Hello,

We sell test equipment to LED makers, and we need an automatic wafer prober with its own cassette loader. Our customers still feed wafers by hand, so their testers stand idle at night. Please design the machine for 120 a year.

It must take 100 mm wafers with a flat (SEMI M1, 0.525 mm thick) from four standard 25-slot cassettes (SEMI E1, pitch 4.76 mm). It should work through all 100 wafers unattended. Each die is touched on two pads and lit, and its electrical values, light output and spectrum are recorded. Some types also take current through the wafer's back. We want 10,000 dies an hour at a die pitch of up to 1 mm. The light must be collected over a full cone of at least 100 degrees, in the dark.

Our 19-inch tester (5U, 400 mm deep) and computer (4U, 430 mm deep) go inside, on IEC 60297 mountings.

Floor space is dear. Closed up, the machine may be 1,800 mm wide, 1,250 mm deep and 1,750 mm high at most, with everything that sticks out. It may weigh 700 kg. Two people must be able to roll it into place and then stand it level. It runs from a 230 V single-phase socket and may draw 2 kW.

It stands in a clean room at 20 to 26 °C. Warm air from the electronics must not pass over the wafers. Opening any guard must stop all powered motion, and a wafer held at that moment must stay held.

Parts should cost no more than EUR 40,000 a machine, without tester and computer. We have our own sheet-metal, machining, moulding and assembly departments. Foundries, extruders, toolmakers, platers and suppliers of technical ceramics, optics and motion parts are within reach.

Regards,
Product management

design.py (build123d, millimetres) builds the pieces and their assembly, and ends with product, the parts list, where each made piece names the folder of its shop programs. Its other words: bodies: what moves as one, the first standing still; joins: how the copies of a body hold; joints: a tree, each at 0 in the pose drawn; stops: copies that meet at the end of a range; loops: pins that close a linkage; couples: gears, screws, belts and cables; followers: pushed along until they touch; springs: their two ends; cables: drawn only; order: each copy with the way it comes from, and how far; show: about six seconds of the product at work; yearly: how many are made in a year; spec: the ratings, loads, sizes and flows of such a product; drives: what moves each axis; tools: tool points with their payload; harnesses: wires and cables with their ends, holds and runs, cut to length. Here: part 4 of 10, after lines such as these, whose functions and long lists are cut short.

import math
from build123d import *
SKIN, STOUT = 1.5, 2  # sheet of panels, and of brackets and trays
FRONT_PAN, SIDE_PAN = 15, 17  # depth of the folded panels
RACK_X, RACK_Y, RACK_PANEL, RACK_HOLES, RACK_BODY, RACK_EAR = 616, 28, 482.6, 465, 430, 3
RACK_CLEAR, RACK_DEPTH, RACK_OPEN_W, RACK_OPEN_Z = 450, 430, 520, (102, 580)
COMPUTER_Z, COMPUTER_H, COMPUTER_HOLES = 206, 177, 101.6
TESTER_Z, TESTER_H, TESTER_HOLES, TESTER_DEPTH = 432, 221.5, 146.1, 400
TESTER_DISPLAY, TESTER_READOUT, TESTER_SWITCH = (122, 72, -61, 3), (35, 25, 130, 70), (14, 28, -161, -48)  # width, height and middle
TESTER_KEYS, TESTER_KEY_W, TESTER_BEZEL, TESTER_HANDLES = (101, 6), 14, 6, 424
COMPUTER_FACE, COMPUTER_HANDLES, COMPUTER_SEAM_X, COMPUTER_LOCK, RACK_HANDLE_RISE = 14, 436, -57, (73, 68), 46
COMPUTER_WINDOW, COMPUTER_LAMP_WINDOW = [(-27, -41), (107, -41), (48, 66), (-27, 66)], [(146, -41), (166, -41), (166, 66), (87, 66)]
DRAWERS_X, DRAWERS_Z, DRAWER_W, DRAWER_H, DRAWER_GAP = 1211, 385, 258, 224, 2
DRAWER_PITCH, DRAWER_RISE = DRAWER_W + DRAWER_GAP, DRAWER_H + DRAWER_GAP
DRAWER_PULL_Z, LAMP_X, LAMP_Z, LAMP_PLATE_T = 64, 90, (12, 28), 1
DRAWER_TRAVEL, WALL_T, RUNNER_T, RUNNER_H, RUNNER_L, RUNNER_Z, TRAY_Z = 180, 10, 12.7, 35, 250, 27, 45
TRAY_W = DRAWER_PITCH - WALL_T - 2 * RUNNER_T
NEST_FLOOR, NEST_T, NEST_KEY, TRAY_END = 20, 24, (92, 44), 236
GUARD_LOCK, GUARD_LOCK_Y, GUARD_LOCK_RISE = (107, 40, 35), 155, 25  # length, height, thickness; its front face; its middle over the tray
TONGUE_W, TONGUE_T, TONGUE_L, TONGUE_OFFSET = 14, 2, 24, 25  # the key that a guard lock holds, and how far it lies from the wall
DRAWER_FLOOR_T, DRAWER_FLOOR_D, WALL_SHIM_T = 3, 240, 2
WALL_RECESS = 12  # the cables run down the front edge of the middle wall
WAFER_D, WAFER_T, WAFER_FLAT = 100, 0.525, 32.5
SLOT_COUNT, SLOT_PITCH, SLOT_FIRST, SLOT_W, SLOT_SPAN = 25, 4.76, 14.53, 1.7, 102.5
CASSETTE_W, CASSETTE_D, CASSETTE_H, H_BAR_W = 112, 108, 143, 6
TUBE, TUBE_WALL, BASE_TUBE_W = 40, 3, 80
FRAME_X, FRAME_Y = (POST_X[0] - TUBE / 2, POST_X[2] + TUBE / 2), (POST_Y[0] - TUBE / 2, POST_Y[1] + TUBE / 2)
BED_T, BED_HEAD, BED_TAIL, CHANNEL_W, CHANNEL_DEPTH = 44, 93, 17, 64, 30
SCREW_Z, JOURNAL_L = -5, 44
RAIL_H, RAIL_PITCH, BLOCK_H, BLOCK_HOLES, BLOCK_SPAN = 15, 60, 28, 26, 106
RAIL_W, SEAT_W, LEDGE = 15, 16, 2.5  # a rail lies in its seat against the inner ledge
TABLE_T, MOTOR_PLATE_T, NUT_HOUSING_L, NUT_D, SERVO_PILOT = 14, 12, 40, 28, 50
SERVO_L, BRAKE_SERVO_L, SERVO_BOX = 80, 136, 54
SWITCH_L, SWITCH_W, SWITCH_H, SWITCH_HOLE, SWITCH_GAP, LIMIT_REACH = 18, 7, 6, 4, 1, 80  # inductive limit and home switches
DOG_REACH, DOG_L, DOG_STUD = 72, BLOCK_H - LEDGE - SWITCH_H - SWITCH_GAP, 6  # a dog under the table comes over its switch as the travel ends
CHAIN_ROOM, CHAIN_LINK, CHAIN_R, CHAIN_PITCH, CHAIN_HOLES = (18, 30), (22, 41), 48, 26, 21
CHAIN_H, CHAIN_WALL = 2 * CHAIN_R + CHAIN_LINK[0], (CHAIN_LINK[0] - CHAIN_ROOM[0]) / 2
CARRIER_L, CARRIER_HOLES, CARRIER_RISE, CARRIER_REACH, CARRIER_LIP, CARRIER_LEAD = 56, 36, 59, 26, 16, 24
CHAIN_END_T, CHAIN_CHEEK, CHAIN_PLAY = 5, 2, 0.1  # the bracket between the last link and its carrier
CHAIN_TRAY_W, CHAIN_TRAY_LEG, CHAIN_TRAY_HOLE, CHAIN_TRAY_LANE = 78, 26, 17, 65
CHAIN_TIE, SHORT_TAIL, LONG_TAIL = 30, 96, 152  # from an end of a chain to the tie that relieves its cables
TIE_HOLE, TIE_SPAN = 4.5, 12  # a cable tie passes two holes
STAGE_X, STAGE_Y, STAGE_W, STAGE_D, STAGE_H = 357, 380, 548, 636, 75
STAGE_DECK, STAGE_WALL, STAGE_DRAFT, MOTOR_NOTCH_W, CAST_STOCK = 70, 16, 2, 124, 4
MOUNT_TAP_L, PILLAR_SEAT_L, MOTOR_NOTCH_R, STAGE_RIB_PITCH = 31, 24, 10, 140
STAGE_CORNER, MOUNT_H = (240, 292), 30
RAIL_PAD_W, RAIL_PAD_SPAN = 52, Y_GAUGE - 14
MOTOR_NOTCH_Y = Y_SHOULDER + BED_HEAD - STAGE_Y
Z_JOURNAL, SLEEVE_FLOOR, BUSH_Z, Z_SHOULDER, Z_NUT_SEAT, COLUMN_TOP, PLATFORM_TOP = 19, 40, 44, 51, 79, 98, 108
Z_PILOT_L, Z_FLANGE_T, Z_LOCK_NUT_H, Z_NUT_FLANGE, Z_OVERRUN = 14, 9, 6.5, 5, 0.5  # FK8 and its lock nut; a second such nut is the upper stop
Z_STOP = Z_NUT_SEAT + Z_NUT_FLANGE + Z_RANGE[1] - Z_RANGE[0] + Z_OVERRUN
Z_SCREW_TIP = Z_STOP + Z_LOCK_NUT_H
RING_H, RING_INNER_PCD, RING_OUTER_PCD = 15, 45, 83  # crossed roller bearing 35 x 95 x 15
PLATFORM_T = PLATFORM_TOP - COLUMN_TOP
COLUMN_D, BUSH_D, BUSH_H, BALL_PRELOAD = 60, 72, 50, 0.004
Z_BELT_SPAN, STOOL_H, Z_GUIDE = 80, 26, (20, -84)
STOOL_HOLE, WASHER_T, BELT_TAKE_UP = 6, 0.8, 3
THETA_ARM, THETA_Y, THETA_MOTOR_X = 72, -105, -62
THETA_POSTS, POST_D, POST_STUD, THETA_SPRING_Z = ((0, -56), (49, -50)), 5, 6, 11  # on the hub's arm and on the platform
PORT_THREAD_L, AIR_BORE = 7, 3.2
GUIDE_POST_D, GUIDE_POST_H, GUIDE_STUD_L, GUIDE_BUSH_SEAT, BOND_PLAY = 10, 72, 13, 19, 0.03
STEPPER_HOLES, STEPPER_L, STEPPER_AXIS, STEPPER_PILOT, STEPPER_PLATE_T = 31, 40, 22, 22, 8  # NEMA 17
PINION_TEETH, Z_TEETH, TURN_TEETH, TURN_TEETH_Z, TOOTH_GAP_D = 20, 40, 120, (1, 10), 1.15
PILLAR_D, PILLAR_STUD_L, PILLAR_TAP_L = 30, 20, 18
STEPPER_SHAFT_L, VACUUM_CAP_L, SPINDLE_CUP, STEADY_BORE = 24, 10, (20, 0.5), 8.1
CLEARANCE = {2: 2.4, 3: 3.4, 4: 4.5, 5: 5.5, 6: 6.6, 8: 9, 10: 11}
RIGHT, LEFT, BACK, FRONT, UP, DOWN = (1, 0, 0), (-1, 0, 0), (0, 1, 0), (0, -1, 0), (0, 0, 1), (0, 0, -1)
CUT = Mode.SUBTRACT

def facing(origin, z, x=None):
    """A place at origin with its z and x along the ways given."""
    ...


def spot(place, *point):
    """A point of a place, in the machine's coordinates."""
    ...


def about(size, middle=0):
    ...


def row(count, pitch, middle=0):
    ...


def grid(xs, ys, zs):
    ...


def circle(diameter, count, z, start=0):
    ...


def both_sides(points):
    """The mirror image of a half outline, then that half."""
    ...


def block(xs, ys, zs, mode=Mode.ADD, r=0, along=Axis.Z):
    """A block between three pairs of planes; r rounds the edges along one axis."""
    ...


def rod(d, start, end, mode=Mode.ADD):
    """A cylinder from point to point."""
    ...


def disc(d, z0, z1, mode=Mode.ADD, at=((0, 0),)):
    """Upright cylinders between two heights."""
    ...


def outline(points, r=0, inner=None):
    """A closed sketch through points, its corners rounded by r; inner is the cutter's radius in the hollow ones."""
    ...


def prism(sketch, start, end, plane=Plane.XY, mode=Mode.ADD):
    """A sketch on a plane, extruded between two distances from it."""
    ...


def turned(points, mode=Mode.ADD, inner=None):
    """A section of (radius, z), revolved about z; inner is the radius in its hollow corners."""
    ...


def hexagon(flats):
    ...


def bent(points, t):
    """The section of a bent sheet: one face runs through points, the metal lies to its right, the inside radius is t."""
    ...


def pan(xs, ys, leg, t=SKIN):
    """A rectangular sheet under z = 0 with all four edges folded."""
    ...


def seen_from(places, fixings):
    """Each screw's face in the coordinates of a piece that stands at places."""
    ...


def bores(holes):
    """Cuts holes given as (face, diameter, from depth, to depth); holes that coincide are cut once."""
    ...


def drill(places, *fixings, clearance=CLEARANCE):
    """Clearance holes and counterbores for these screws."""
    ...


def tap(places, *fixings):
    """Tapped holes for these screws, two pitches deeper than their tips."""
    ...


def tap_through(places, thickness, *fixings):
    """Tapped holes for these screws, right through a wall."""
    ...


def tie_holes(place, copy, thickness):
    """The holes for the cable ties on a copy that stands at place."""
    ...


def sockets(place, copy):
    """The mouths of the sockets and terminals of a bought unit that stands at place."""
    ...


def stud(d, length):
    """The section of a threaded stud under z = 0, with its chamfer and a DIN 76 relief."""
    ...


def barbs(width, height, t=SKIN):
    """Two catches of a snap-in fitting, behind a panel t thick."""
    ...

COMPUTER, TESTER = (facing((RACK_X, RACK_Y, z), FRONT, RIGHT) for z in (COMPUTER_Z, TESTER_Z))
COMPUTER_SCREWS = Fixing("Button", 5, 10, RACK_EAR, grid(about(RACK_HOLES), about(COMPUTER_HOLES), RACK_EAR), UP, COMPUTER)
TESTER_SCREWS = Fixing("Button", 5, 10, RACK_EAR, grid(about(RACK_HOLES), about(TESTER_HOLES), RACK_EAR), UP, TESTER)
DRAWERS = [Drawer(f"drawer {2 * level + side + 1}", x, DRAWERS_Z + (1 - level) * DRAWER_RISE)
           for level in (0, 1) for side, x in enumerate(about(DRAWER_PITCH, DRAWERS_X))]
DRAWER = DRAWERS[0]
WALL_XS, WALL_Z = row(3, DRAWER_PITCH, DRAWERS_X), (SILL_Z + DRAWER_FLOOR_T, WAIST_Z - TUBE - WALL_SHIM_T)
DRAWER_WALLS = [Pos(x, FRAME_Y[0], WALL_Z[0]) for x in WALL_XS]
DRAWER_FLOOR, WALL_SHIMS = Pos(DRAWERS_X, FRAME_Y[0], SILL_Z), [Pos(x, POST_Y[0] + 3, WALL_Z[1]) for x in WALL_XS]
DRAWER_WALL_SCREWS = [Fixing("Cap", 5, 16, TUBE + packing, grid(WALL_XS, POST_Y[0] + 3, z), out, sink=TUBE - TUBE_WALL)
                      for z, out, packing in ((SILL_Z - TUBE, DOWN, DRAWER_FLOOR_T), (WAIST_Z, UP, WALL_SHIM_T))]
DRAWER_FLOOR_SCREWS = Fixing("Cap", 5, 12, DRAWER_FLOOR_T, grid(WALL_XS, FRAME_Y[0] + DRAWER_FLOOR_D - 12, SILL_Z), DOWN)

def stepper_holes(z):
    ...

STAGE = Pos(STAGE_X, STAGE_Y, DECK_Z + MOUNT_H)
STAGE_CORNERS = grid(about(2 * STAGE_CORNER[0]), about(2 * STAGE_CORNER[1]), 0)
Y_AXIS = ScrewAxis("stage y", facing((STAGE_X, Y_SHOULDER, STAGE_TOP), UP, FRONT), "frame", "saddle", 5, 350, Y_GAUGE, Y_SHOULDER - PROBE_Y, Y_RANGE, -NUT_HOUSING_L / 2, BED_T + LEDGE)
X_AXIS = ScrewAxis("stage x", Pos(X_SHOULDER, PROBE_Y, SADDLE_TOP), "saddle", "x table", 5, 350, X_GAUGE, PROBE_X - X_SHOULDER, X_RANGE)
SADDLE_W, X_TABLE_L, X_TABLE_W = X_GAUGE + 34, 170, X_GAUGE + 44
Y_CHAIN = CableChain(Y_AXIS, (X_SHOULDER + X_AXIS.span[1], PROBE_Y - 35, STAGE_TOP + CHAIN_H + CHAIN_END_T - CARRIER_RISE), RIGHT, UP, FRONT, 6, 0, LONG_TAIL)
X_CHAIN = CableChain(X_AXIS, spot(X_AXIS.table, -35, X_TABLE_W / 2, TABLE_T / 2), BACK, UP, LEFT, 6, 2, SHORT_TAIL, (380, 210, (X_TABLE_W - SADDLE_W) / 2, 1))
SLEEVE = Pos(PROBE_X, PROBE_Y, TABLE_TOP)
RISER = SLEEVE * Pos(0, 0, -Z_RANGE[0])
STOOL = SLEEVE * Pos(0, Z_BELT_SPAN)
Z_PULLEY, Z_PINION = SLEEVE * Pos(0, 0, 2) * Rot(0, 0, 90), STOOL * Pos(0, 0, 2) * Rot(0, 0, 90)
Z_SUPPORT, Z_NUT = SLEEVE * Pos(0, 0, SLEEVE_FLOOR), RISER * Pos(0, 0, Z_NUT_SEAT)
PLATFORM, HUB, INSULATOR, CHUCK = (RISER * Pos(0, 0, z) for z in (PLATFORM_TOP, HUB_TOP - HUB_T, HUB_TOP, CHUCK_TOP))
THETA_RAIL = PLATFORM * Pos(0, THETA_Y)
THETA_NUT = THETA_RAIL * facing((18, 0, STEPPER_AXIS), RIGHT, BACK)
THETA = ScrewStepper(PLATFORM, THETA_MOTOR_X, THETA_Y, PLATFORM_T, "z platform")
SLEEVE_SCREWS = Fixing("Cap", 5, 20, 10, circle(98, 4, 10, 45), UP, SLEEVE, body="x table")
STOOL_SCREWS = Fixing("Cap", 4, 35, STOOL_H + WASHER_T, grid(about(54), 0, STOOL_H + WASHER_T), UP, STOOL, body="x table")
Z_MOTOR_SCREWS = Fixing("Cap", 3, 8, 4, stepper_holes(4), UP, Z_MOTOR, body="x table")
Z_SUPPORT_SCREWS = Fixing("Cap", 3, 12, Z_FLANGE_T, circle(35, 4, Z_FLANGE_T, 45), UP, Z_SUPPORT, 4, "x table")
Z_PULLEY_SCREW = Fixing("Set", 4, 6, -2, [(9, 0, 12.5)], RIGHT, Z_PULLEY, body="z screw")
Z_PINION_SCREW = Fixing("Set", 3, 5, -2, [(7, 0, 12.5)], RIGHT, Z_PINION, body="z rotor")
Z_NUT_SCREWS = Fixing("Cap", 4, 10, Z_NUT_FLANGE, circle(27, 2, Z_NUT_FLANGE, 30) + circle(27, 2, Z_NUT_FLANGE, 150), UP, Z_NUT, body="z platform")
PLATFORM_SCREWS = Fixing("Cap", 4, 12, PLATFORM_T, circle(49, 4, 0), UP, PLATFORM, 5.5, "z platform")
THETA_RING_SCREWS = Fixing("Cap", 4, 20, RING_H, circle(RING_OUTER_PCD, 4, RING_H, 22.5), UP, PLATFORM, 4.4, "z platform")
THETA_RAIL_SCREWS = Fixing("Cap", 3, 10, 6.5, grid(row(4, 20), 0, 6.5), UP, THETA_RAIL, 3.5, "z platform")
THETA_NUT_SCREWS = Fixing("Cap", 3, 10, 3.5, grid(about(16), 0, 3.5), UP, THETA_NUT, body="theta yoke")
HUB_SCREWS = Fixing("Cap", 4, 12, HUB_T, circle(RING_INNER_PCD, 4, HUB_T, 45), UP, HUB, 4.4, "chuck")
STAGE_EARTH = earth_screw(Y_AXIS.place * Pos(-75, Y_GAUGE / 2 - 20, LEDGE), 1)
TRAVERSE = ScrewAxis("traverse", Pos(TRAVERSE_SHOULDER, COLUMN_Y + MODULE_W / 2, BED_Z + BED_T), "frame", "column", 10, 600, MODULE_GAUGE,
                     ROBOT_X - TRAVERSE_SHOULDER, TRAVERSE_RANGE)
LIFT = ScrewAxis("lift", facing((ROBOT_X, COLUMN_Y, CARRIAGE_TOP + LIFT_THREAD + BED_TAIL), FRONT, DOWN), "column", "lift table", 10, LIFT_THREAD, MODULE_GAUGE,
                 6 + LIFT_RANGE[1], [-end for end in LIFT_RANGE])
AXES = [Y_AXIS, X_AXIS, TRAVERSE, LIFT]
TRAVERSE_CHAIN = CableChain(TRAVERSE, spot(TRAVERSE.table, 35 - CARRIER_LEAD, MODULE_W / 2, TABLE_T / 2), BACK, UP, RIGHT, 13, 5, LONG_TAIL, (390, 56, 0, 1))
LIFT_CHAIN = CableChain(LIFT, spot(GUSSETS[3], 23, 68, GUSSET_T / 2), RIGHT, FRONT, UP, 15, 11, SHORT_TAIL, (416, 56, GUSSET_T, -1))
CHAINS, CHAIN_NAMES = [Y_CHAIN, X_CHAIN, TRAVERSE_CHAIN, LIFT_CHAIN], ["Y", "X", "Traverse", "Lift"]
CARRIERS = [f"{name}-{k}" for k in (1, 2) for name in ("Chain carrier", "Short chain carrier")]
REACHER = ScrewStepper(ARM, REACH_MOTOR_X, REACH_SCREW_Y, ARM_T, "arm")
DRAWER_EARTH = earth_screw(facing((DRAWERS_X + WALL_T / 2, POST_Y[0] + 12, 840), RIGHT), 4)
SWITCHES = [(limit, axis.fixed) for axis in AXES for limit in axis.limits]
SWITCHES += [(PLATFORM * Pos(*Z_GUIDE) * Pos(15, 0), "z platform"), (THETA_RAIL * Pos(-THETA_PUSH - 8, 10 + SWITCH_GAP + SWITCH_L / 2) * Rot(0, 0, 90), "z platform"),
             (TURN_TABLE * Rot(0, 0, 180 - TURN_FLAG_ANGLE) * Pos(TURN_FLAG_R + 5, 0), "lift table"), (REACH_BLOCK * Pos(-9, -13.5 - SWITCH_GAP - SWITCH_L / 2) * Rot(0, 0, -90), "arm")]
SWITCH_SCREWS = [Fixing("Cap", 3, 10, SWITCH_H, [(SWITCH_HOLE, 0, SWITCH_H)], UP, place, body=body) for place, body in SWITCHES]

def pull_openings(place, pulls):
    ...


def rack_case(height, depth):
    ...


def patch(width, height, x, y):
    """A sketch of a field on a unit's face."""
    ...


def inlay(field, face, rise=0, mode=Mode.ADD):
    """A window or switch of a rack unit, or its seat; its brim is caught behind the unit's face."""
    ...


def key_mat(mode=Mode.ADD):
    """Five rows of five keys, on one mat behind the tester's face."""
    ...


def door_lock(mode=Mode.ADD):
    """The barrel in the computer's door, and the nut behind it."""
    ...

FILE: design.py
def make_tester():
    with BuildPart() as piece:
        rack_case(TESTER_H, TESTER_DEPTH)
        width, height, *middle = TESTER_DISPLAY
        prism(patch(width + 26, height + 26, *middle), RACK_EAR, TESTER_BEZEL)
        for field, face in ((TESTER_DISPLAY, TESTER_BEZEL), (TESTER_READOUT, RACK_EAR), (TESTER_SWITCH, RACK_EAR)):
            inlay(patch(*field), face, mode=CUT)
        key_mat(CUT)
        with GridLocations(1, TESTER_H - 22, 1, 2):
            block(about(TESTER_HANDLES - 16), about(1), (RACK_EAR - 1, RACK_EAR), CUT)  # seams of the face plate
        with GridLocations(TESTER_HANDLES, TESTER_H - 11, 2, 2):
            block(about(16), about(11), (RACK_EAR, RACK_HANDLE_RISE), r=2)
        with GridLocations(TESTER_HANDLES, 1, 2, 1):
            block(about(14), about(TESTER_H - 22), (RACK_HANDLE_RISE - 12, RACK_HANDLE_RISE - 1), r=2, along=Axis.Y)
        drill(TESTER, TESTER_SCREWS)
        sockets(TESTER, "Tester-1")
    return piece.part


def make_tester_display():
    with BuildPart() as piece:
        inlay(patch(*TESTER_DISPLAY), TESTER_BEZEL, -1)
    return piece.part


def make_tester_readout():
    with BuildPart() as piece:
        inlay(patch(*TESTER_READOUT), RACK_EAR, -0.5)
    return piece.part


def make_tester_switch():
    with BuildPart() as piece:
        width, height, x, y = TESTER_SWITCH
        (low, high), rim = about(height - 6, y), RACK_EAR + 2
        inlay(patch(*TESTER_SWITCH), RACK_EAR, 2)
        prism(outline([(low, rim), (high, rim), (high, rim + 5), (y, rim + 1.5), (low, rim + 1)]), *about(width - 4, x), Plane.YZ)
    return piece.part


def make_tester_keys():
    with BuildPart() as piece:
        key_mat()
    return piece.part


def make_computer():
    with BuildPart() as piece:
        rack_case(COMPUTER_H, RACK_DEPTH)
        block(about(400), about(COMPUTER_H - 6), (RACK_EAR, COMPUTER_FACE), r=3)
        block(about(1, COMPUTER_SEAM_X), about(COMPUTER_H), (COMPUTER_FACE - 1, COMPUTER_FACE), CUT)  # the door's seam
        with Locations((-126, 11)), GridLocations(8, 47, 13, 2):
            block(about(4), about(40), (4, COMPUTER_FACE), CUT)
        for window in (COMPUTER_WINDOW, COMPUTER_LAMP_WINDOW):
            inlay(outline(window, 5), COMPUTER_FACE, mode=CUT)
        door_lock(CUT)
        bow = both_sides([(COMPUTER_H / 2 - 22, RACK_HANDLE_RISE), (COMPUTER_H / 2 - 2, RACK_HANDLE_RISE - 12), (COMPUTER_H / 2 - 2, RACK_EAR)])
        for x in about(COMPUTER_HANDLES):
            prism(bent(bow, 7), *about(12, x), Plane.YZ)
        drill(COMPUTER, COMPUTER_SCREWS)
        sockets(COMPUTER, "Computer-1")
    return piece.part


def make_computer_window():
    with BuildPart() as piece:
        inlay(outline(COMPUTER_WINDOW, 5), COMPUTER_FACE, -0.5)
    return piece.part


def make_computer_lamp_window():
    with BuildPart() as piece:
        inlay(outline(COMPUTER_LAMP_WINDOW, 5), COMPUTER_FACE, -0.5)
    return piece.part


def make_computer_lock():
    """Its key is in."""
    with BuildPart() as piece:
        door_lock()
        with Locations((*COMPUTER_LOCK, COMPUTER_FACE)):
            disc(16, 0, 4)
            block(about(2), about(7), (4, 12))
            block(about(3), about(18), (10, 28), r=6, along=Axis.X)
    return piece.part


# ---------------------------------------------------------------- drawers
def make_drawer_front():
    with BuildPart() as piece:
        pan(about(DRAWER_W), (0, DRAWER_H), FRONT_PAN)
        pull_openings(DRAWER.front, [DRAWER.pull])
        disc(8.1, -SKIN, 0, CUT, grid(LAMP_X, LAMP_Z, 0))
    return piece.part


def make_lamp_plate():
    with BuildPart() as piece:
        block(about(45, LAMP_X), about(36, sum(LAMP_Z) / 2), (0, LAMP_PLATE_T), r=4)
        disc(10.5, 0, LAMP_PLATE_T, CUT, grid(LAMP_X, LAMP_Z, 0))
    return piece.part


def make_drawer_lamp():
    with BuildPart() as piece:
        turned([(0, -14), (4, -14), (4, 0), (5, 0), (5, 2), (3, 3.5), (0, 4)])
        barbs(2, 7.7)
    return piece.part


def make_drawer_tray():
    """Rides on two runners, and is welded to the front."""
    with BuildPart() as piece:
        prism(bent(both_sides([(TRAY_W / 2, 0), (TRAY_W / 2, RUNNER_Z - TRAY_Z - 14)]), STOUT), -TRAY_END, -SKIN, Plane.XZ)
        tap(DRAWER.tray, DRAWER.nest_screws, *DRAWER.tray_screws)
        for k in (1, 2):
            tie_holes(DRAWERS[k - 1].tray, f"Drawer tray-{k}", STOUT)
    return piece.part


def make_guard_lock():
    """Bolts a drawer shut. Its contacts close only while the key is bolted; the solenoid frees it once the fork is drawn back."""
    with BuildPart() as piece:
        length, height, depth = GUARD_LOCK
        block((0, length), about(height), (0, depth), r=3, along=Axis.X)
        block((0, TONGUE_L + 3), about(TONGUE_T + 2), about(TONGUE_W + 2, TONGUE_OFFSET), CUT)
        sockets(DRAWER.lock, "Guard lock-1")
        drill(DRAWER.lock, DRAWER.lock_screws)
    return piece.part


def make_guard_key():
    """Welded on the tray, so that it can't be taken off to cheat the lock."""
    with BuildPart() as piece:
        foot = TONGUE_T - GUARD_LOCK_RISE
        prism(bent([(-34, foot), (-6, foot), (-6, TONGUE_T / 2), (TONGUE_L, TONGUE_T / 2)], TONGUE_T), *about(TONGUE_W), Plane.XZ)
        prism(outline([(-30, foot), (-5, foot), (-5, -2 * TONGUE_T)]), *about(TONGUE_T), Plane.XZ)
        block((TONGUE_L - 12, TONGUE_L - 5), about(6), about(TONGUE_T), CUT, 1)
    return piece.part


def make_cassette_nest():
    """Locates a SEMI E1 cassette for 100 mm wafers by its end frame and H-bar. Its key fits the open side only, so a reversed cassette won't seat."""
    with BuildPart() as piece:
        block(about(150), about(130), (0, NEST_T), r=6)
        with BuildSketch() as pocket:
            RectangleRounded(CASSETTE_W + 0.4, CASSETTE_D + 0.4, 3.2)
            with Locations((0, H_BAR_W / 2 + 0.2)):
                RectangleRounded(*NEST_KEY, 3, align=(Align.CENTER, Align.MIN), mode=CUT)
        prism(pocket.sketch, NEST_FLOOR, NEST_T, mode=CUT)
        drill(DRAWER.nest, DRAWER.nest_screws)
    return piece.part


def make_drawer_wall():
    """Stands on the drawers' floor and carries runners and locks; a shim fills the gap under the frame's rail."""
    with BuildPart() as piece:
        top = WALL_Z[1] - WALL_Z[0]
        block(about(WALL_T), (WALL_RECESS, TUBE), (0, top))
        for drawer in DRAWERS[::2]:
            block(about(WALL_T), (TUBE, RUNNER_L), (drawer.place.position.Z - DRAWERS_Z, drawer.lock.position.Z + GUARD_LOCK[1] / 2 - WALL_Z[0]))
        fillet([edge for edge in piece.edges().filter_by(Axis.X) if edge.center().Y > WALL_RECESS + 1 and 10 < edge.center().Z < top - 1], 9)
        tie_holes(DRAWER_WALLS[1], "Drawer wall-2", WALL_T)
        bores([(DRAWER_WALLS[1].inverse() * facing((DRAWERS_X + WALL_T / 2, FRAME_Y[0] + WALL_RECESS + 7, z), RIGHT), TIE_HOLE, 0, WALL_T) for z in WALL_TIE_ZS])
        tap(DRAWER_WALLS[1], *DRAWER_WALL_SCREWS, DRAWER_FLOOR_SCREWS, *[fixing for drawer in DRAWERS for fixing in drawer.wall_screws])
        tap_through(DRAWER_WALLS[1], WALL_T, DRAWER_EARTH, *[drawer.lock_screws for drawer in DRAWERS])
    return piece.part


def make_drawer_floor():
    """Its holes space the three walls and set them square, whatever the welded frame does."""
    with BuildPart() as piece:
        block(about(2 * DRAWER_PITCH + 2 * WALL_T), (0, DRAWER_FLOOR_D), (0, DRAWER_FLOOR_T), r=4)
        disc(5.2, 0, DRAWER_FLOOR_T, CUT, [spot(face) for _, face in seen_from(DRAWER_FLOOR, [DRAWER_WALL_SCREWS[0], DRAWER_FLOOR_SCREWS])])
    return piece.part


def make_wall_shim():
    """Peeled to suit the frame."""
    with BuildPart() as piece:
        disc(15, 0, WALL_SHIM_T)
        disc(CLEARANCE[5], 0, WALL_SHIM_T, CUT)
    return piece.part


def make_runner_channel():
    with BuildPart() as piece:
        block(about(RUNNER_L), about(RUNNER_H), (0, RUNNER_T - 1.5))
        block((-RUNNER_L / 2 + 3, RUNNER_L / 2 - 3), about(RUNNER_H - 2.4), (1.2, RUNNER_T - 2.7), CUT)
        block((-RUNNER_L / 2, RUNNER_L / 2 - 3), about(RUNNER_H - 10.9), (1.2, RUNNER_T), CUT)
        drill(DRAWER.runners[0], DRAWER.wall_screws[0])
    return piece.part


def make_runner_slide():
    with BuildPart() as piece:
        end = RUNNER_L / 2 - 3
        block((-RUNNER_L / 2, end), about(RUNNER_H - 11), (4, RUNNER_T))
        block((DRAWER_TRAVEL - end, end), about(RUNNER_H - 2.5), (1.25, RUNNER_T - 2.75))
        block(about(RUNNER_L), about(RUNNER_H - 15), (0, RUNNER_T - 1.2), CUT)
        drill(DRAWER.runners[0], DRAWER.tray_screws[0])
    return piece.part


def make_cassette():
    """Stands on its H-bar end, open toward the robot."""
    with BuildPart() as piece:
        block(about(CASSETTE_W), about(CASSETTE_D), (0, CASSETTE_H), r=3)
        mouth = CASSETTE_D / 2
        prism(outline([(-47, mouth), (-47, -8), (-33, -34), (-33, -mouth), (33, -mouth), (33, -34), (47, -8), (47, mouth)]), 0, CASSETTE_H - 3, mode=CUT)
        block(about(CASSETTE_W), about(H_BAR_W), (0, 5))
        with BuildSketch() as slot:
            Circle(SLOT_SPAN / 2)
            Rectangle(SLOT_SPAN, mouth, align=(Align.CENTER, Align.MIN))
        extrude([Pos(0, 0, SLOT_FIRST + k * SLOT_PITCH) * slot.face() for k in range(SLOT_COUNT)], amount=SLOT_W / 2, both=True, mode=CUT)
    return piece.part


def make_wafer():
    with BuildPart() as piece:
        disc(WAFER_D, 0, WAFER_T)
        block(about(WAFER_D), (math.sqrt(WAFER_D ** 2 - WAFER_FLAT ** 2) / 2, WAFER_D), (0, WAFER_T), CUT)
    return piece.part


# ---------------------------------------------------------------- ball screw axes
def channel(place, axis):
    """The screw's channel, the rails' seats and the tapped holes of an axis, in the bed that stands at place."""
    run = axis.span[0] - 20, axis.span[1] + 100
    with Locations(place.inverse() * axis.place):
        block(run, about(CHANNEL_W), (-CHANNEL_DEPTH, LEDGE), CUT)
        for side in (-1, 1):
            block(run, about(SEAT_W, side * (axis.gauge + SEAT_W - RAIL_W) / 2), (0, LEDGE), CUT)
    first = 2 * AXES.index(axis)
    tap(place, axis.rail_screws, axis.plate_screws, *SWITCH_SCREWS[first:first + 2])
    tap_through(place, BED_T - CHANNEL_DEPTH + 2, axis.support_screws)


def bed(axis, width, chain):
    block(axis.span, about(width), (-BED_T, LEDGE), r=3)
    channel(axis.place, axis)
    tap(axis.place, chain.tray_screws)


def dog_holes(place, axis):
    """Tapped holes for the limit dogs, under the table that stands at place."""
    bores([(place.inverse() * dog, 3, 0, DOG_STUD + 1) for dog in axis.dogs])


def table_plate(axis, length, width):
    block(about(length), about(width), (0, TABLE_T), r=3)
    drill(axis.table, axis.block_screws, axis.housing_screws)
    dog_holes(axis.table, axis)


def rail_section(width, height, play=0):
    """A profile rail with a waist under its head."""
    head, waist = width / 2 + play, 0.37 * width + play
    half = [(head, 0), (head, 0.3 * height), (waist, 0.4 * height), (waist, 0.55 * height), (head, 0.65 * height), (head, height + play)]
    return outline(half + [(-y, z) for y, z in half[::-1]])


def rail(width, height, length, place, fixing):
    prism(rail_section(width, height), *about(length), Plane.YZ)
    drill(place, fixing)


def rail_block(rail_size, width, length, body, gap, height):
    """A recirculating ball block with its end caps and wipers."""
    block(about(body), about(width), (gap, height))
    block(about(length), about(width - 1), (gap, height - 0.5))
    prism(rail_section(*rail_size, 0.04), *about(length), Plane.YZ, CUT)


def ball_screw(length):
    """Its tail is 10 k5, with a groove for a DIN 471 ring."""
    tail = 5.002
    turned([(0, -JOURNAL_L - 15), (5, -JOURNAL_L - 15), (5, -JOURNAL_L), (6, -JOURNAL_L), (6, 0), (8, 0), (8, length),
            (tail, length), (tail, length + 8), (4.8, length + 8), (4.8, length + 9.1), (tail, length + 9.1), (tail, length + 11), (0, length + 11)])


def ball_nut(axis, length):
    turned([(8.03, -10), (24, -10), (24, 0), (NUT_D / 2 - 0.01, 0), (NUT_D / 2 - 0.01, length - 10), (8.03, length - 10)])
    block(about(48), about(40), (-10, length), Mode.INTERSECT)
    drill(axis.nut, axis.nut_screws)


def bumper(length):
    """The ball nut meets it just past the end of the travel; the heads of the nut's screws pass outside it."""
    turned([(10.25, 0), (14, 0), (14, length), (10.25, length)])

def servo_case(axis, length):
    block(about(60), about(60), (-7.5, 0), r=3)
    block(about(60), about(60), (-length, -7.5))
    with GridLocations(60, 60, 2, 2):
        block(about(22), about(22), (-length, -7.5), CUT, 5)
    disc(SERVO_PILOT - 0.02, 0, 3)
    block((30, 48), about(36), (-length, SERVO_BOX - length), r=2)  # takes its sockets
    disc(14.1, -40, 3, CUT)
    drill(axis.motor, axis.motor_screws)


def make_stage_rail():
    with BuildPart() as piece:
        rail(RAIL_W, RAIL_H, 460, Y_AXIS.rails[0], Y_AXIS.rail_screws)
    return piece.part


def make_traverse_rail():
    with BuildPart() as piece:
        rail(RAIL_W, RAIL_H, 700, TRAVERSE.rails[0], TRAVERSE.rail_screws)
    return piece.part


def make_lift_rail():
    with BuildPart() as piece:
        rail(RAIL_W, RAIL_H, 770, LIFT.rails[0], LIFT.rail_screws)
    return piece.part


def make_guide_block():
    with BuildPart() as piece:
        rail_block((RAIL_W, RAIL_H), 34, 61.4, 39.4, 4.3, BLOCK_H)
        rod(6, (30.7, 0, 22), (34, 0, 22))  # grease nipple
        tap(X_AXIS.blocks[0], X_AXIS.block_screws)
    return piece.part


def make_stage_screw():
    with BuildPart() as piece:
        ball_screw(X_AXIS.thread)
    return piece.part


def make_traverse_screw():
    with BuildPart() as piece:
        ball_screw(TRAVERSE.thread)
    return piece.part


def make_lift_screw():
    with BuildPart() as piece:
        ball_screw(LIFT.thread)
    return piece.part


def make_stage_nut():
    with BuildPart() as piece:
        ball_nut(X_AXIS, 50)
    return piece.part


def make_loader_nut():
    with BuildPart() as piece:
        ball_nut(LIFT, 57)
    return piece.part


def make_nut_housing():
    with BuildPart() as piece:
        block(about(54), (-22, BLOCK_H - SCREW_Z), (0, NUT_HOUSING_L), r=2)
        disc(NUT_D, 0, NUT_HOUSING_L, CUT)
        tap(X_AXIS.nut, X_AXIS.nut_screws, X_AXIS.housing_screws)
    return piece.part


def make_fixed_support():
    with BuildPart() as piece:
        block(about(60), (-25, 10), (-27, -2))
        block(about(35), (-17, 18), (-32, -2))
        disc(19.9, -32, -2, CUT)
        drill(X_AXIS.screw, X_AXIS.support_screws)
    return piece.part


def make_fixed_support_rings():
    with BuildPart() as piece:
        turned([(6, -34), (9.9, -34), (9.9, 0), (6, 0)])
    return piece.part


def make_screw_lock_nut():
    with BuildPart() as piece:
        block(about(19), about(19), (0, 8), r=5)
        disc(12, 0, 8, CUT)
    return piece.part


def make_floating_support():
    with BuildPart() as piece:
        block(about(60), (-25, 10), about(20))
        block(about(35), (0, 18), about(20))
        disc(17.1, -10, 10, CUT)
        drill(X_AXIS.tail, X_AXIS.support_screws)
    return piece.part


def make_floating_support_ring():
    with BuildPart() as piece:
        turned([(5, -4), (8.5, -4), (8.5, 4), (5, 4)])
    return piece.part


def make_circlip():
    with BuildPart() as piece:
        turned([(4.8, 0), (6.6, 0), (6.6, 1), (4.8, 1)])
        block(about(1.5), (0, 7), (0, 1), CUT)
    return piece.part


def make_short_bumper():
    with BuildPart() as piece:
        bumper(4)
    return piece.part


def make_flange_bumper():
    with BuildPart() as piece:
        bumper(9)
    return piece.part


def make_head_bumper():
    with BuildPart() as piece:
        bumper(18)
    return piece.part


def make_long_bumper():
    with BuildPart() as piece:
        bumper(50)
    return piece.part


def switch_case():
    block(about(SWITCH_L), about(SWITCH_W), (0, SWITCH_H), r=1)
    drill(SWITCHES[0][0], SWITCH_SCREWS[0])


def make_proximity_switch():
    """Its active face is on top, at the nose."""
    with BuildPart() as piece:
        switch_case()
        disc(5, SWITCH_H - 0.2, SWITCH_H, CUT, [(4 - SWITCH_L / 2, 0)])
    return piece.part


def make_home_switch():
    """Its active face is the end of its nose."""
    with BuildPart() as piece:
        switch_case()
        rod(4.5, (-SWITCH_L / 2, 0, SWITCH_H / 2), (0.2 - SWITCH_L / 2, 0, SWITCH_H / 2), CUT)
    return piece.part


def make_limit_dog():
    with BuildPart() as piece:
        prism(hexagon(6), 0, DOG_L)
        disc(3, -DOG_STUD, 0)
    return piece.part


def make_coupling():
    with BuildPart() as piece:
        turned([(7, 0), (20, 0), (20, 13), (17, 13), (17, 31), (20, 31), (20, 44), (5, 44), (5, 30), (14, 30), (14, 14), (7, 14)])
    return piece.part


def make_motor_plate():
    """Takes a 60 mm servo flange: pilot 50, four M5 on 70."""
    with BuildPart() as piece:
        block(about(100), (-35, 31), (0, MOTOR_PLATE_T), r=4)
        disc(SERVO_PILOT, 0, MOTOR_PLATE_T, CUT)
        drill(X_AXIS.motor, X_AXIS.plate_screws)
        tap_through(X_AXIS.motor, MOTOR_PLATE_T, X_AXIS.motor_screws)
    return piece.part


def make_servo_case():
    with BuildPart() as piece:
        servo_case(X_AXIS, SERVO_L)
    return piece.part


def make_lift_servo_case():
    with BuildPart() as piece:
        servo_case(LIFT, BRAKE_SERVO_L)
        sockets(LIFT.motor, "Lift servo case-1")
    return piece.part


def make_servo_shaft():
    with BuildPart() as piece:
        turned([(0, -40), (7, -40), (7, 29.5), (6.5, 30), (0, 30)])
    return piece.part


# ---------------------------------------------------------------- drag chains
def chain_band(chain, high, wide, mode):
    """A band along the chain's middle line, from the fixed end's bracket round to the moving one."""
    turn, middle = (chain.links + chain.ahead + 1) / 2 * CHAIN_PITCH, CHAIN_H / 2
    with BuildSketch() as band:
        with Locations((turn, middle)):
            Circle(CHAIN_R + high / 2)
            Circle(CHAIN_R - high / 2, mode=CUT)
            Rectangle(CHAIN_H, 2 * CHAIN_H, align=(Align.MAX, Align.CENTER), mode=CUT)
        for end, z in ((0, middle - CHAIN_R), (chain.ahead, middle + CHAIN_R)):
            with Locations((turn, z)):
                Rectangle(turn - (end - 0.5) * CHAIN_PITCH, high, align=(Align.MAX, Align.CENTER))
    prism(band.sketch, *about(wide), Plane.XZ, mode)
    return turn


def drag_chain(chain):
    """Its links are drawn as one, with their windows and pins; the fixed bracket and the last link are open to the inside of the loop."""
    turn, middle, wide = chain_band(chain, *CHAIN_LINK, Mode.ADD), CHAIN_H / 2, CHAIN_ROOM[1]
    chain_band(chain, *CHAIN_ROOM, CUT)
    runs = [(0, middle - CHAIN_R), (chain.ahead, middle + CHAIN_R)]
    links = [(k * CHAIN_PITCH, 0, z) for end, z in runs for k in range(end + 1, (chain.links + chain.ahead) // 2 + 1)]
    with Locations(*links, *[Pos(turn, 0, middle) * Rot(0, angle, 0) * Pos(0, 0, CHAIN_R) for angle in row(4, 45, 90)]):
        Box(CHAIN_PITCH / 2, wide, CHAIN_LINK[0] + 4, mode=CUT)
    with Locations(*[Pos(x - CHAIN_PITCH / 2, y, z) * Rot(90, 0, 0) for x, _, z in links for y in about(CHAIN_LINK[1])]):
        Cylinder(4, 1.6, mode=CUT)
    for end, z in runs:
        block(about(CHAIN_PITCH, end * CHAIN_PITCH), about(wide), (z, middle), CUT)
    disc(CLEARANCE[4], 0, CHAIN_WALL, CUT, grid(0, about(CHAIN_HOLES), 0))
    block((-CHAIN_TIE - 8, -CHAIN_PITCH / 2), about(wide), (0, CHAIN_WALL))
    block(about(16, -CHAIN_TIE), about(TIE_SPAN + TIE_HOLE + 2), (CHAIN_WALL, 2 * CHAIN_WALL))
    block(about(TIE_HOLE + 1, -CHAIN_TIE), about(wide), (0, CHAIN_WALL), CUT)  # the fixed bracket's bridge for a tie


def chain_tray(chain):
    """An angle on which the fixed run lies; other cables are tied beside it."""
    up = [(STOUT, CHAIN_TRAY_LEG), (STOUT, 0), (CHAIN_TRAY_W, 0)]
    down = [(0, -CHAIN_TRAY_LEG), (0, 0), (CHAIN_TRAY_W, 0)]
    prism(bent(up if chain.tray_side > 0 else down, STOUT), *about(chain.tray_length), Plane.XZ)
    drill(chain.tray, chain.tray_screws)
    tap(chain.tray, chain.screws)


def chain_carrier(side, tail, *numbers):
    """Takes a chain's moving end; the cables go on along its tail, to the tie that relieves them."""
    chain, top = CHAINS[numbers[0]], CARRIER_RISE + STOUT
    (nose, heel), tip = about(side * CARRIER_L, chain.foot), side * (tail + 8)
    prism(bent([(0, -7), (0, top), (CARRIER_REACH + CHAIN_LINK[1] / 2, top)], STOUT), *sorted((-nose, -tip)), Plane.XZ)
    block((0, STOUT), (heel, 2 * tip), (-top, top - CARRIER_LIP), CUT, 6, Axis.X)
    drill(chain.carrier, chain.carrier_screws, chain.end_screws)
    for k in numbers:
        tie_holes(CHAINS[k].carrier, CARRIERS[k], STOUT)


def make_y_chain():
    with BuildPart() as piece:
        drag_chain(Y_CHAIN)
    return piece.part


def make_x_chain():
    with BuildPart() as piece:
        drag_chain(X_CHAIN)
    return piece.part


def make_traverse_chain():
    with BuildPart() as piece:
        drag_chain(TRAVERSE_CHAIN)
    return piece.part


def make_lift_chain():
    with BuildPart() as piece:
        drag_chain(LIFT_CHAIN)
    return piece.part


def make_chain_bracket():
    """The moving end: it is screwed under the carrier, and its cheeks take the pins of the last link."""
    with BuildPart() as piece:
        high, wide = CHAIN_LINK[0], CHAIN_LINK[1] + 2 * CHAIN_PLAY
        block(about(CHAIN_PITCH), about(wide + 2 * CHAIN_CHEEK), (-high, CHAIN_END_T), r=1.5, along=Axis.X)
        block(about(CHAIN_PITCH), about(wide), (-high, CHAIN_PLAY), CUT)
        rod(8, (0, -wide, -high / 2), (0, wide, -high / 2), CUT)
        tap_through(Y_CHAIN.end, CHAIN_END_T, Y_CHAIN.end_screws)
    return piece.part


def make_chain_carrier():
    with BuildPart() as piece:
        chain_carrier(1, LONG_TAIL, 0)
    return piece.part


def make_short_chain_carrier():
    with BuildPart() as piece:
        chain_carrier(-1, SHORT_TAIL, 1, 3)
    return piece.part


def make_x_chain_tray():
    with BuildPart() as piece:
        chain_tray(X_CHAIN)
        tie_holes(X_CHAIN.tray, "X chain tray-1", STOUT)
    return piece.part


def make_traverse_chain_tray():
    with BuildPart() as piece:
        chain_tray(TRAVERSE_CHAIN)
        tie_holes(TRAVERSE_CHAIN.tray, "Traverse chain tray-1", STOUT)
    return piece.part


def make_lift_chain_tray():
    with BuildPart() as piece:
        chain_tray(LIFT_CHAIN)
    return piece.part


# ---------------------------------------------------------------- steppers, belts and small guides
def stepper_case():
    """NEMA 17."""
    block(about(42.3), about(42.3), (-STEPPER_L, 0))
    chamfer(edges().filter_by(Axis.Z), 4)
    disc(STEPPER_PILOT - 0.04, 0, 2)
    disc(3, -5, 0, CUT, stepper_holes(0))


def pulley_radius(teeth):
    """Over the teeth of a GT2 pulley."""
    return teeth / math.pi - 0.254


def pulley_teeth(teeth, z0, z1):
    disc(2 * pulley_radius(teeth), z0, z1)
    disc(TOOTH_GAP_D, z0, z1, CUT, tooth_gaps(teeth))


def tooth_gaps(teeth):
    """The centres of a GT2 pulley's round grooves."""
    return circle(2 * pulley_radius(teeth) - 0.37, teeth, 0)


def flanged_pulley(teeth, rim, hub, bore):
    pulley_teeth(teeth, 1, 8)
    disc(rim, 0, 1)
    disc(rim, 8, 9)
    disc(hub, 9, 16)
    disc(bore, 0, 16, CUT)


def belt(teeth, span):
    """The back of a 6 mm belt round a wheel and its pinion."""
    for t, mode in ((0.65, Mode.ADD), (0.01, CUT)):
        big, small = pulley_radius(teeth) + t, pulley_radius(PINION_TEETH) + t
        lean = math.asin((big - small) / span)
        (x0, y0), (x1, y1) = ((r * math.cos(lean), y + r * math.sin(lean)) for r, y in ((big, 0), (small, span)))
        with BuildSketch() as loop:
            with BuildLine():
                ThreePointArc((-x0, y0), (0, -big), (x0, y0))
                Line((x0, y0), (x1, y1))
                ThreePointArc((x1, y1), (0, span + small), (-x1, y1))
                Line((-x1, y1), (-x0, y0))
            make_face()
        prism(loop.sketch, 0, 6, mode=mode)


def make_stepper_case():
    with BuildPart() as piece:
        stepper_case()
        disc(5.06, -30, 2, CUT)
    return piece.part


def make_stepper_shaft():
    with BuildPart() as piece:
        disc(5, -30, STEPPER_SHAFT_L)
        block((2, 3), about(5), (5, STEPPER_SHAFT_L), CUT)
    return piece.part


def make_hollow_stepper_case():
    with BuildPart() as piece:
        stepper_case()
        end = -STEPPER_L - VACUUM_CAP_L
        disc(20, end, -STEPPER_L)
        turned([(0, end), (2.5, end), (2.5, end + 6), (1.5, end + 6), (1.5, -STEPPER_L), (4.02, -STEPPER_L), (4.02, 2), (0, 2)], CUT)
    return piece.part


def make_hollow_stepper_shaft():
    with BuildPart() as piece:
        disc(7.99, 0.03 - STEPPER_L, STEPPER_SHAFT_L)
        disc(AIR_BORE, -STEPPER_L, STEPPER_SHAFT_L, CUT)
        block((3.5, 4), about(8), (11, 21), CUT)
    return piece.part


def make_screw_stepper_case():
    with BuildPart() as piece:
        stepper_case()
        disc(8.06, -30, 2, CUT)
    return piece.part


def make_theta_screw():
    with BuildPart() as piece:
        disc(8, -30, 100)
    return piece.part


def make_reach_screw():
    with BuildPart() as piece:
        disc(8, -30, 300)
    return piece.part


def make_lead_nut():
    with BuildPart() as piece:
        turned([(4.03, -11.5), (5.1, -11.5), (5.1, 0), (11, 0), (11, 3.5), (4.03, 3.5)])
        drill(THETA_NUT, THETA_NUT_SCREWS)
    return piece.part


def make_stepper_plate():
    """Takes a NEMA 17 face."""
    with BuildPart() as piece:
        block(about(2 * STEPPER_AXIS), about(2 * STEPPER_AXIS), (0, STEPPER_PLATE_T), r=1)
        disc(STEPPER_PILOT, 0, STEPPER_PLATE_T, CUT)
        drill(REACHER.motor, REACHER.motor_screws)
        tap(REACHER.motor, REACHER.plate_screws)
    return piece.part


def make_pinion():
    with BuildPart() as piece:
        flanged_pulley(PINION_TEETH, 16, 16, 5)
        tap(Z_PINION, Z_PINION_SCREW)
    return piece.part


def make_roller_ring_outer():
    with BuildPart() as piece:
        turned([(33.02, 0), (47.5, 0), (47.5, RING_H), (33.02, RING_H), (33.02, 11), (36.52, RING_H / 2), (33.02, 4)])
        drill(PLATFORM, THETA_RING_SCREWS)
    return piece.part


def make_roller_ring_inner():
    with BuildPart() as piece:
        turned([(17.5, 0), (32.98, 0), (32.98, 4), (36.48, RING_H / 2), (32.98, 11), (32.98, RING_H), (17.5, RING_H)])
        tap(PLATFORM, HUB_SCREWS)
    return piece.part


# ---------------------------------------------------------------- stage
def make_rubber_mount():
    with BuildPart() as piece:
        turned([(5, 0), (25, 0), (25, MOUNT_H), (5, MOUNT_H), (5, MOUNT_H + 28), (0, MOUNT_H + 28), (0, 12), (5, 12)])
    return piece.part


def stage_casting():
    """The base as its pattern shows it, with stock on its sole and pads."""
    with BuildSketch(Plane.XY.offset(-CAST_STOCK)) as sole:
        RectangleRounded(STAGE_W, STAGE_D, 24)
        with Locations((0, MOTOR_NOTCH_Y + 2 * CAST_STOCK)):
            RectangleRounded(MOTOR_NOTCH_W - 4 * CAST_STOCK, STAGE_D, MOTOR_NOTCH_R, align=(Align.CENTER, Align.MIN), mode=CUT)
    extrude(sole.sketch, amount=STAGE_DECK + CAST_STOCK, taper=STAGE_DRAFT)
    rails, chain = spot(STAGE.inverse() * Y_AXIS.rails[0])[1], spot(STAGE.inverse() * Y_CHAIN.place)
    with BuildSketch(Plane.XY.offset(STAGE_DECK)) as high:
        with Locations((0, rails)), GridLocations(RAIL_PAD_SPAN, 1, 2, 1):
            RectangleRounded(RAIL_PAD_W, Y_AXIS.span[1] - Y_AXIS.span[0] + 16, 8)
    with BuildSketch(Plane.XY.offset(STAGE_DECK)) as low:
        with Locations(*STAGE_CORNERS):
            Circle(PILLAR_D / 2 + 2)
    extrude(high.sketch, amount=STAGE_H + LEDGE + CAST_STOCK - STAGE_DECK, taper=STAGE_DRAFT)
    extrude(low.sketch, amount=STAGE_H + CAST_STOCK - STAGE_DECK, taper=STAGE_DRAFT)
    fillet(edges().filter_by_position(Axis.Z, STAGE_DECK - 0.01, STAGE_DECK + 0.01), 3)
    with BuildSketch(Plane.XY.offset(STAGE_DECK - 3)) as chain_pad, Locations((chain[0] - 4, chain[1] - 65)):
        RectangleRounded(38, 190, 8)
    extrude(chain_pad.sketch, amount=STAGE_H + CAST_STOCK - STAGE_DECK + 3, taper=STAGE_DRAFT)
    half, floor = CHANNEL_W / 2 - 2 * CAST_STOCK, STAGE_H - CHANNEL_DEPTH + CAST_STOCK
    prism(outline([(-half, floor), (half, floor), (half + 4, floor + 50), (-half - 4, floor + 50)], 6), *about(STAGE_D), Plane.XZ, CUT)


def stage_cores():
    """The hollows in the base's sole; the ribs between them lie under the rails."""
    parting = Plane.XY.offset(-CAST_STOCK)
    with BuildPart(mode=Mode.PRIVATE) as cores:
        with BuildSketch(parting):
            for x, width in ((94, 88), (204, 96)):
                with GridLocations(2 * x, STAGE_RIB_PITCH, 2, 3):
                    RectangleRounded(width, 128, 14)
            for side, x, width in ((-1, 131, 162), (1, 146, 132)):  # the rear pair leaves a wall round the motor's notch
                with Locations((0, side * 259)), GridLocations(2 * x, 1, 2, 1):
                    RectangleRounded(width, 86, 14)
        extrude(amount=STAGE_DECK - STAGE_WALL + CAST_STOCK, taper=STAGE_DRAFT)
        with BuildSketch(parting), Locations((0, -46)), GridLocations(1, 174, 1, 3):
            RectangleRounded(72, 162, 14)
        extrude(amount=STAGE_H - CHANNEL_DEPTH - STAGE_WALL + CAST_STOCK, taper=STAGE_DRAFT)
        fillet([edge for core in cores.solids() for edge in core.edges().group_by(Axis.Z)[-1]], 6)
    return cores.part


def make_stage_base():
    """The pillars' holes take eye bolts for lifting."""
    with BuildPart() as piece:
        stage_casting()
        add(stage_cores(), mode=CUT)
        block(about(STAGE_W), about(STAGE_D), (0, STAGE_H + LEDGE), Mode.INTERSECT)
        for side in (-1, 1):
            block((side * 200, side * STAGE_W), about(STAGE_D), (STAGE_H, STAGE_H + LEDGE), CUT)
        block(about(MOTOR_NOTCH_W), (MOTOR_NOTCH_Y, STAGE_D), (0, STAGE_H), CUT, MOTOR_NOTCH_R)
        channel(STAGE, Y_AXIS)
        tap(STAGE, Y_CHAIN.screws, STAGE_EARTH)
        disc(10, 0, MOUNT_TAP_L, CUT, STAGE_CORNERS)
        disc(10, STAGE_H - PILLAR_SEAT_L, STAGE_H, CUT, STAGE_CORNERS)
    return piece.part


def make_saddle():
    with BuildPart() as piece:
        bed(X_AXIS, SADDLE_W, X_CHAIN)
        drill(X_AXIS.place, Y_AXIS.block_screws, Y_AXIS.housing_screws)
        tap(X_AXIS.place, Y_CHAIN.carrier_screws)
        dog_holes(X_AXIS.place, Y_AXIS)
    return piece.part


def make_x_table():
    with BuildPart() as piece:
        table_plate(X_AXIS, X_TABLE_L, X_TABLE_W)
        disc(8, 0, TABLE_T, CUT, [Z_GUIDE])
        tap_through(X_AXIS.table, TABLE_T, SLEEVE_SCREWS, STOOL_SCREWS)
        tap(X_AXIS.table, X_CHAIN.carrier_screws)
    return piece.part


def make_z_guide_post():
    """Keeps the platform from turning; its journal is hardened, and ground to preload the bush's balls."""
    with BuildPart() as piece:
        top, r = PLATFORM_TOP + 4, (GUIDE_POST_D + BALL_PRELOAD) / 2
        turned([*stud(8, GUIDE_STUD_L), (10, 0), (10, GUIDE_POST_H - 1), (0, GUIDE_POST_H - 1)])
        turned([(0, GUIDE_POST_H - 1), (10, GUIDE_POST_H - 1), (9, GUIDE_POST_H), (r, GUIDE_POST_H), (r, top - 2), (r - 1, top), (0, top)], inner=0.8)
        for side in (-1, 1):
            block((side * 8.5, side * 10), about(20), (20, 35), CUT)
    return piece.part


def make_z_guide_bush():
    with BuildPart() as piece:
        disc(GUIDE_BUSH_SEAT - BOND_PLAY, -29, 0)
        disc(GUIDE_POST_D, -29, 0, CUT)
    return piece.part


def make_z_sleeve():
    with BuildPart() as piece:
        top, seat = BUSH_Z + BUSH_H, BUSH_D / 2
        turned([(25, 0), (55, 0), (55, 10), (43, 10), (43, top), (BUSH_D / 2 + 0.5, top), (seat, top - 1), (seat, BUSH_Z), (32, BUSH_Z),
                (32, SLEEVE_FLOOR), (14, SLEEVE_FLOOR), (14, SLEEVE_FLOOR - 8), (25, SLEEVE_FLOOR - 8)])
        block(about(34), (0, 60), (0, 20), CUT)  # the belt's window
        drill(SLEEVE, SLEEVE_SCREWS)
        tap_through(SLEEVE, 8, Z_SUPPORT_SCREWS)
    return piece.part


def make_z_bush():
    with BuildPart() as piece:
        disc(BUSH_D - BOND_PLAY, 0, BUSH_H)
        disc(COLUMN_D, 0, BUSH_H, CUT)
    return piece.part


def make_z_support():
    with BuildPart() as piece:
        turned([(7, -Z_PILOT_L), (14, -Z_PILOT_L), (14, 0), (21.5, 0), (21.5, Z_FLANGE_T), (7, Z_FLANGE_T)])
        block(about(35), about(35), (-Z_PILOT_L, Z_FLANGE_T), Mode.INTERSECT)
        drill(Z_SUPPORT, Z_SUPPORT_SCREWS)
    return piece.part


def make_z_support_rings():
    with BuildPart() as piece:
        low = Z_JOURNAL + Z_LOCK_NUT_H
        turned([(4, low), (6.95, low), (6.95, Z_SHOULDER), (4, Z_SHOULDER)])
    return piece.part


def make_z_lock_nut():
    with BuildPart() as piece:
        block(about(14), about(14), (0, Z_LOCK_NUT_H), r=4)
        disc(8, 0, Z_LOCK_NUT_H, CUT)
    return piece.part


def make_z_screw():
    with BuildPart() as piece:
        turned([(0, 2), (3, 2), (3, Z_JOURNAL), (4, Z_JOURNAL), (4, Z_SHOULDER), (5, Z_SHOULDER), (5, Z_STOP), (4, Z_STOP), (4, Z_SCREW_TIP), (0, Z_SCREW_TIP)])
    return piece.part


def make_z_nut():
    with BuildPart() as piece:
        turned([(5.03, -23), (8.99, -23), (8.99, 0), (17.5, 0), (17.5, Z_NUT_FLANGE), (5.03, Z_NUT_FLANGE)])
        drill(Z_NUT, Z_NUT_SCREWS)
    return piece.part


def make_z_pulley():
    with BuildPart() as piece:
        flanged_pulley(Z_TEETH, 30, 20, 6)
        tap(Z_PULLEY, Z_PULLEY_SCREW)
    return piece.part


def make_z_belt():
    with BuildPart() as piece:
        belt(Z_TEETH, Z_BELT_SPAN)
    return piece.part


def make_motor_stool():
    """Takes a NEMA 17 face; it shifts 1 each way under its two screws, to tighten the belt."""
    with BuildPart() as piece:
        block(about(66), about(44), (0, STOOL_H), r=3)
        block(about(42), about(44), (0, STOOL_H - 4), CUT)
        disc(STEPPER_PILOT, 0, STOOL_H, CUT)
        bores([(face, STOOL_HOLE, 0, f.grip) for f, face in seen_from(STOOL, [STOOL_SCREWS])])
        drill(STOOL, Z_MOTOR_SCREWS)
    return piece.part


def make_stool_washer():
    with BuildPart() as piece:
        disc(9, 0, WASHER_T)
        disc(4.3, 0, WASHER_T, CUT)
    return piece.part


def make_z_column():
    """Hardened, and ground to suit its bush: a little over the circle of the balls, so that they are preloaded."""
    with BuildPart() as piece:
        r, foot = (COLUMN_D + BALL_PRELOAD) / 2, SLEEVE_FLOOR + 1
        turned([(24, foot), (r - 1, foot), (r, foot + 2), (r, COLUMN_TOP - 0.5), (r - 0.5, COLUMN_TOP), (19, COLUMN_TOP), (19, Z_NUT_SEAT), (9.5, Z_NUT_SEAT),
                (9, Z_NUT_SEAT - 0.5), (9, Z_NUT_SEAT - 10), (24, Z_NUT_SEAT - 10)], inner=0.8)
        tap_through(RISER, 10, Z_NUT_SCREWS)
        tap(RISER, PLATFORM_SCREWS)
    return piece.part


def make_z_platform():
    with BuildPart() as piece:
        left, front = THETA_MOTOR_X - 4, THETA_Y - 25
        corners = [(-80, 74), (-80, -35), (left, -55), (left, front), (55, front), (55, 16), (84, 16), (84, 74)]
        prism(outline(corners, 8, 12), -PLATFORM_T, 0)
        disc(68, -1, 0, CUT)
        disc(20, -PLATFORM_T, 0, CUT)
        disc(3, -PLATFORM_T, 0, CUT, THETA_POSTS[1:])
        disc(GUIDE_BUSH_SEAT, -PLATFORM_T, 0, CUT, [Z_GUIDE])
        tie_holes(PLATFORM, "Z platform-1", PLATFORM_T)
        drill(PLATFORM, PLATFORM_SCREWS, THETA.plate_screws)
        tap_through(PLATFORM, PLATFORM_T, THETA_RING_SCREWS, THETA_RAIL_SCREWS, *SWITCH_SCREWS[8:10])
    return piece.part


def make_theta_rail():
    with BuildPart() as piece:
        rail(9, 6.5, 75, THETA_RAIL, THETA_RAIL_SCREWS)
    return piece.part
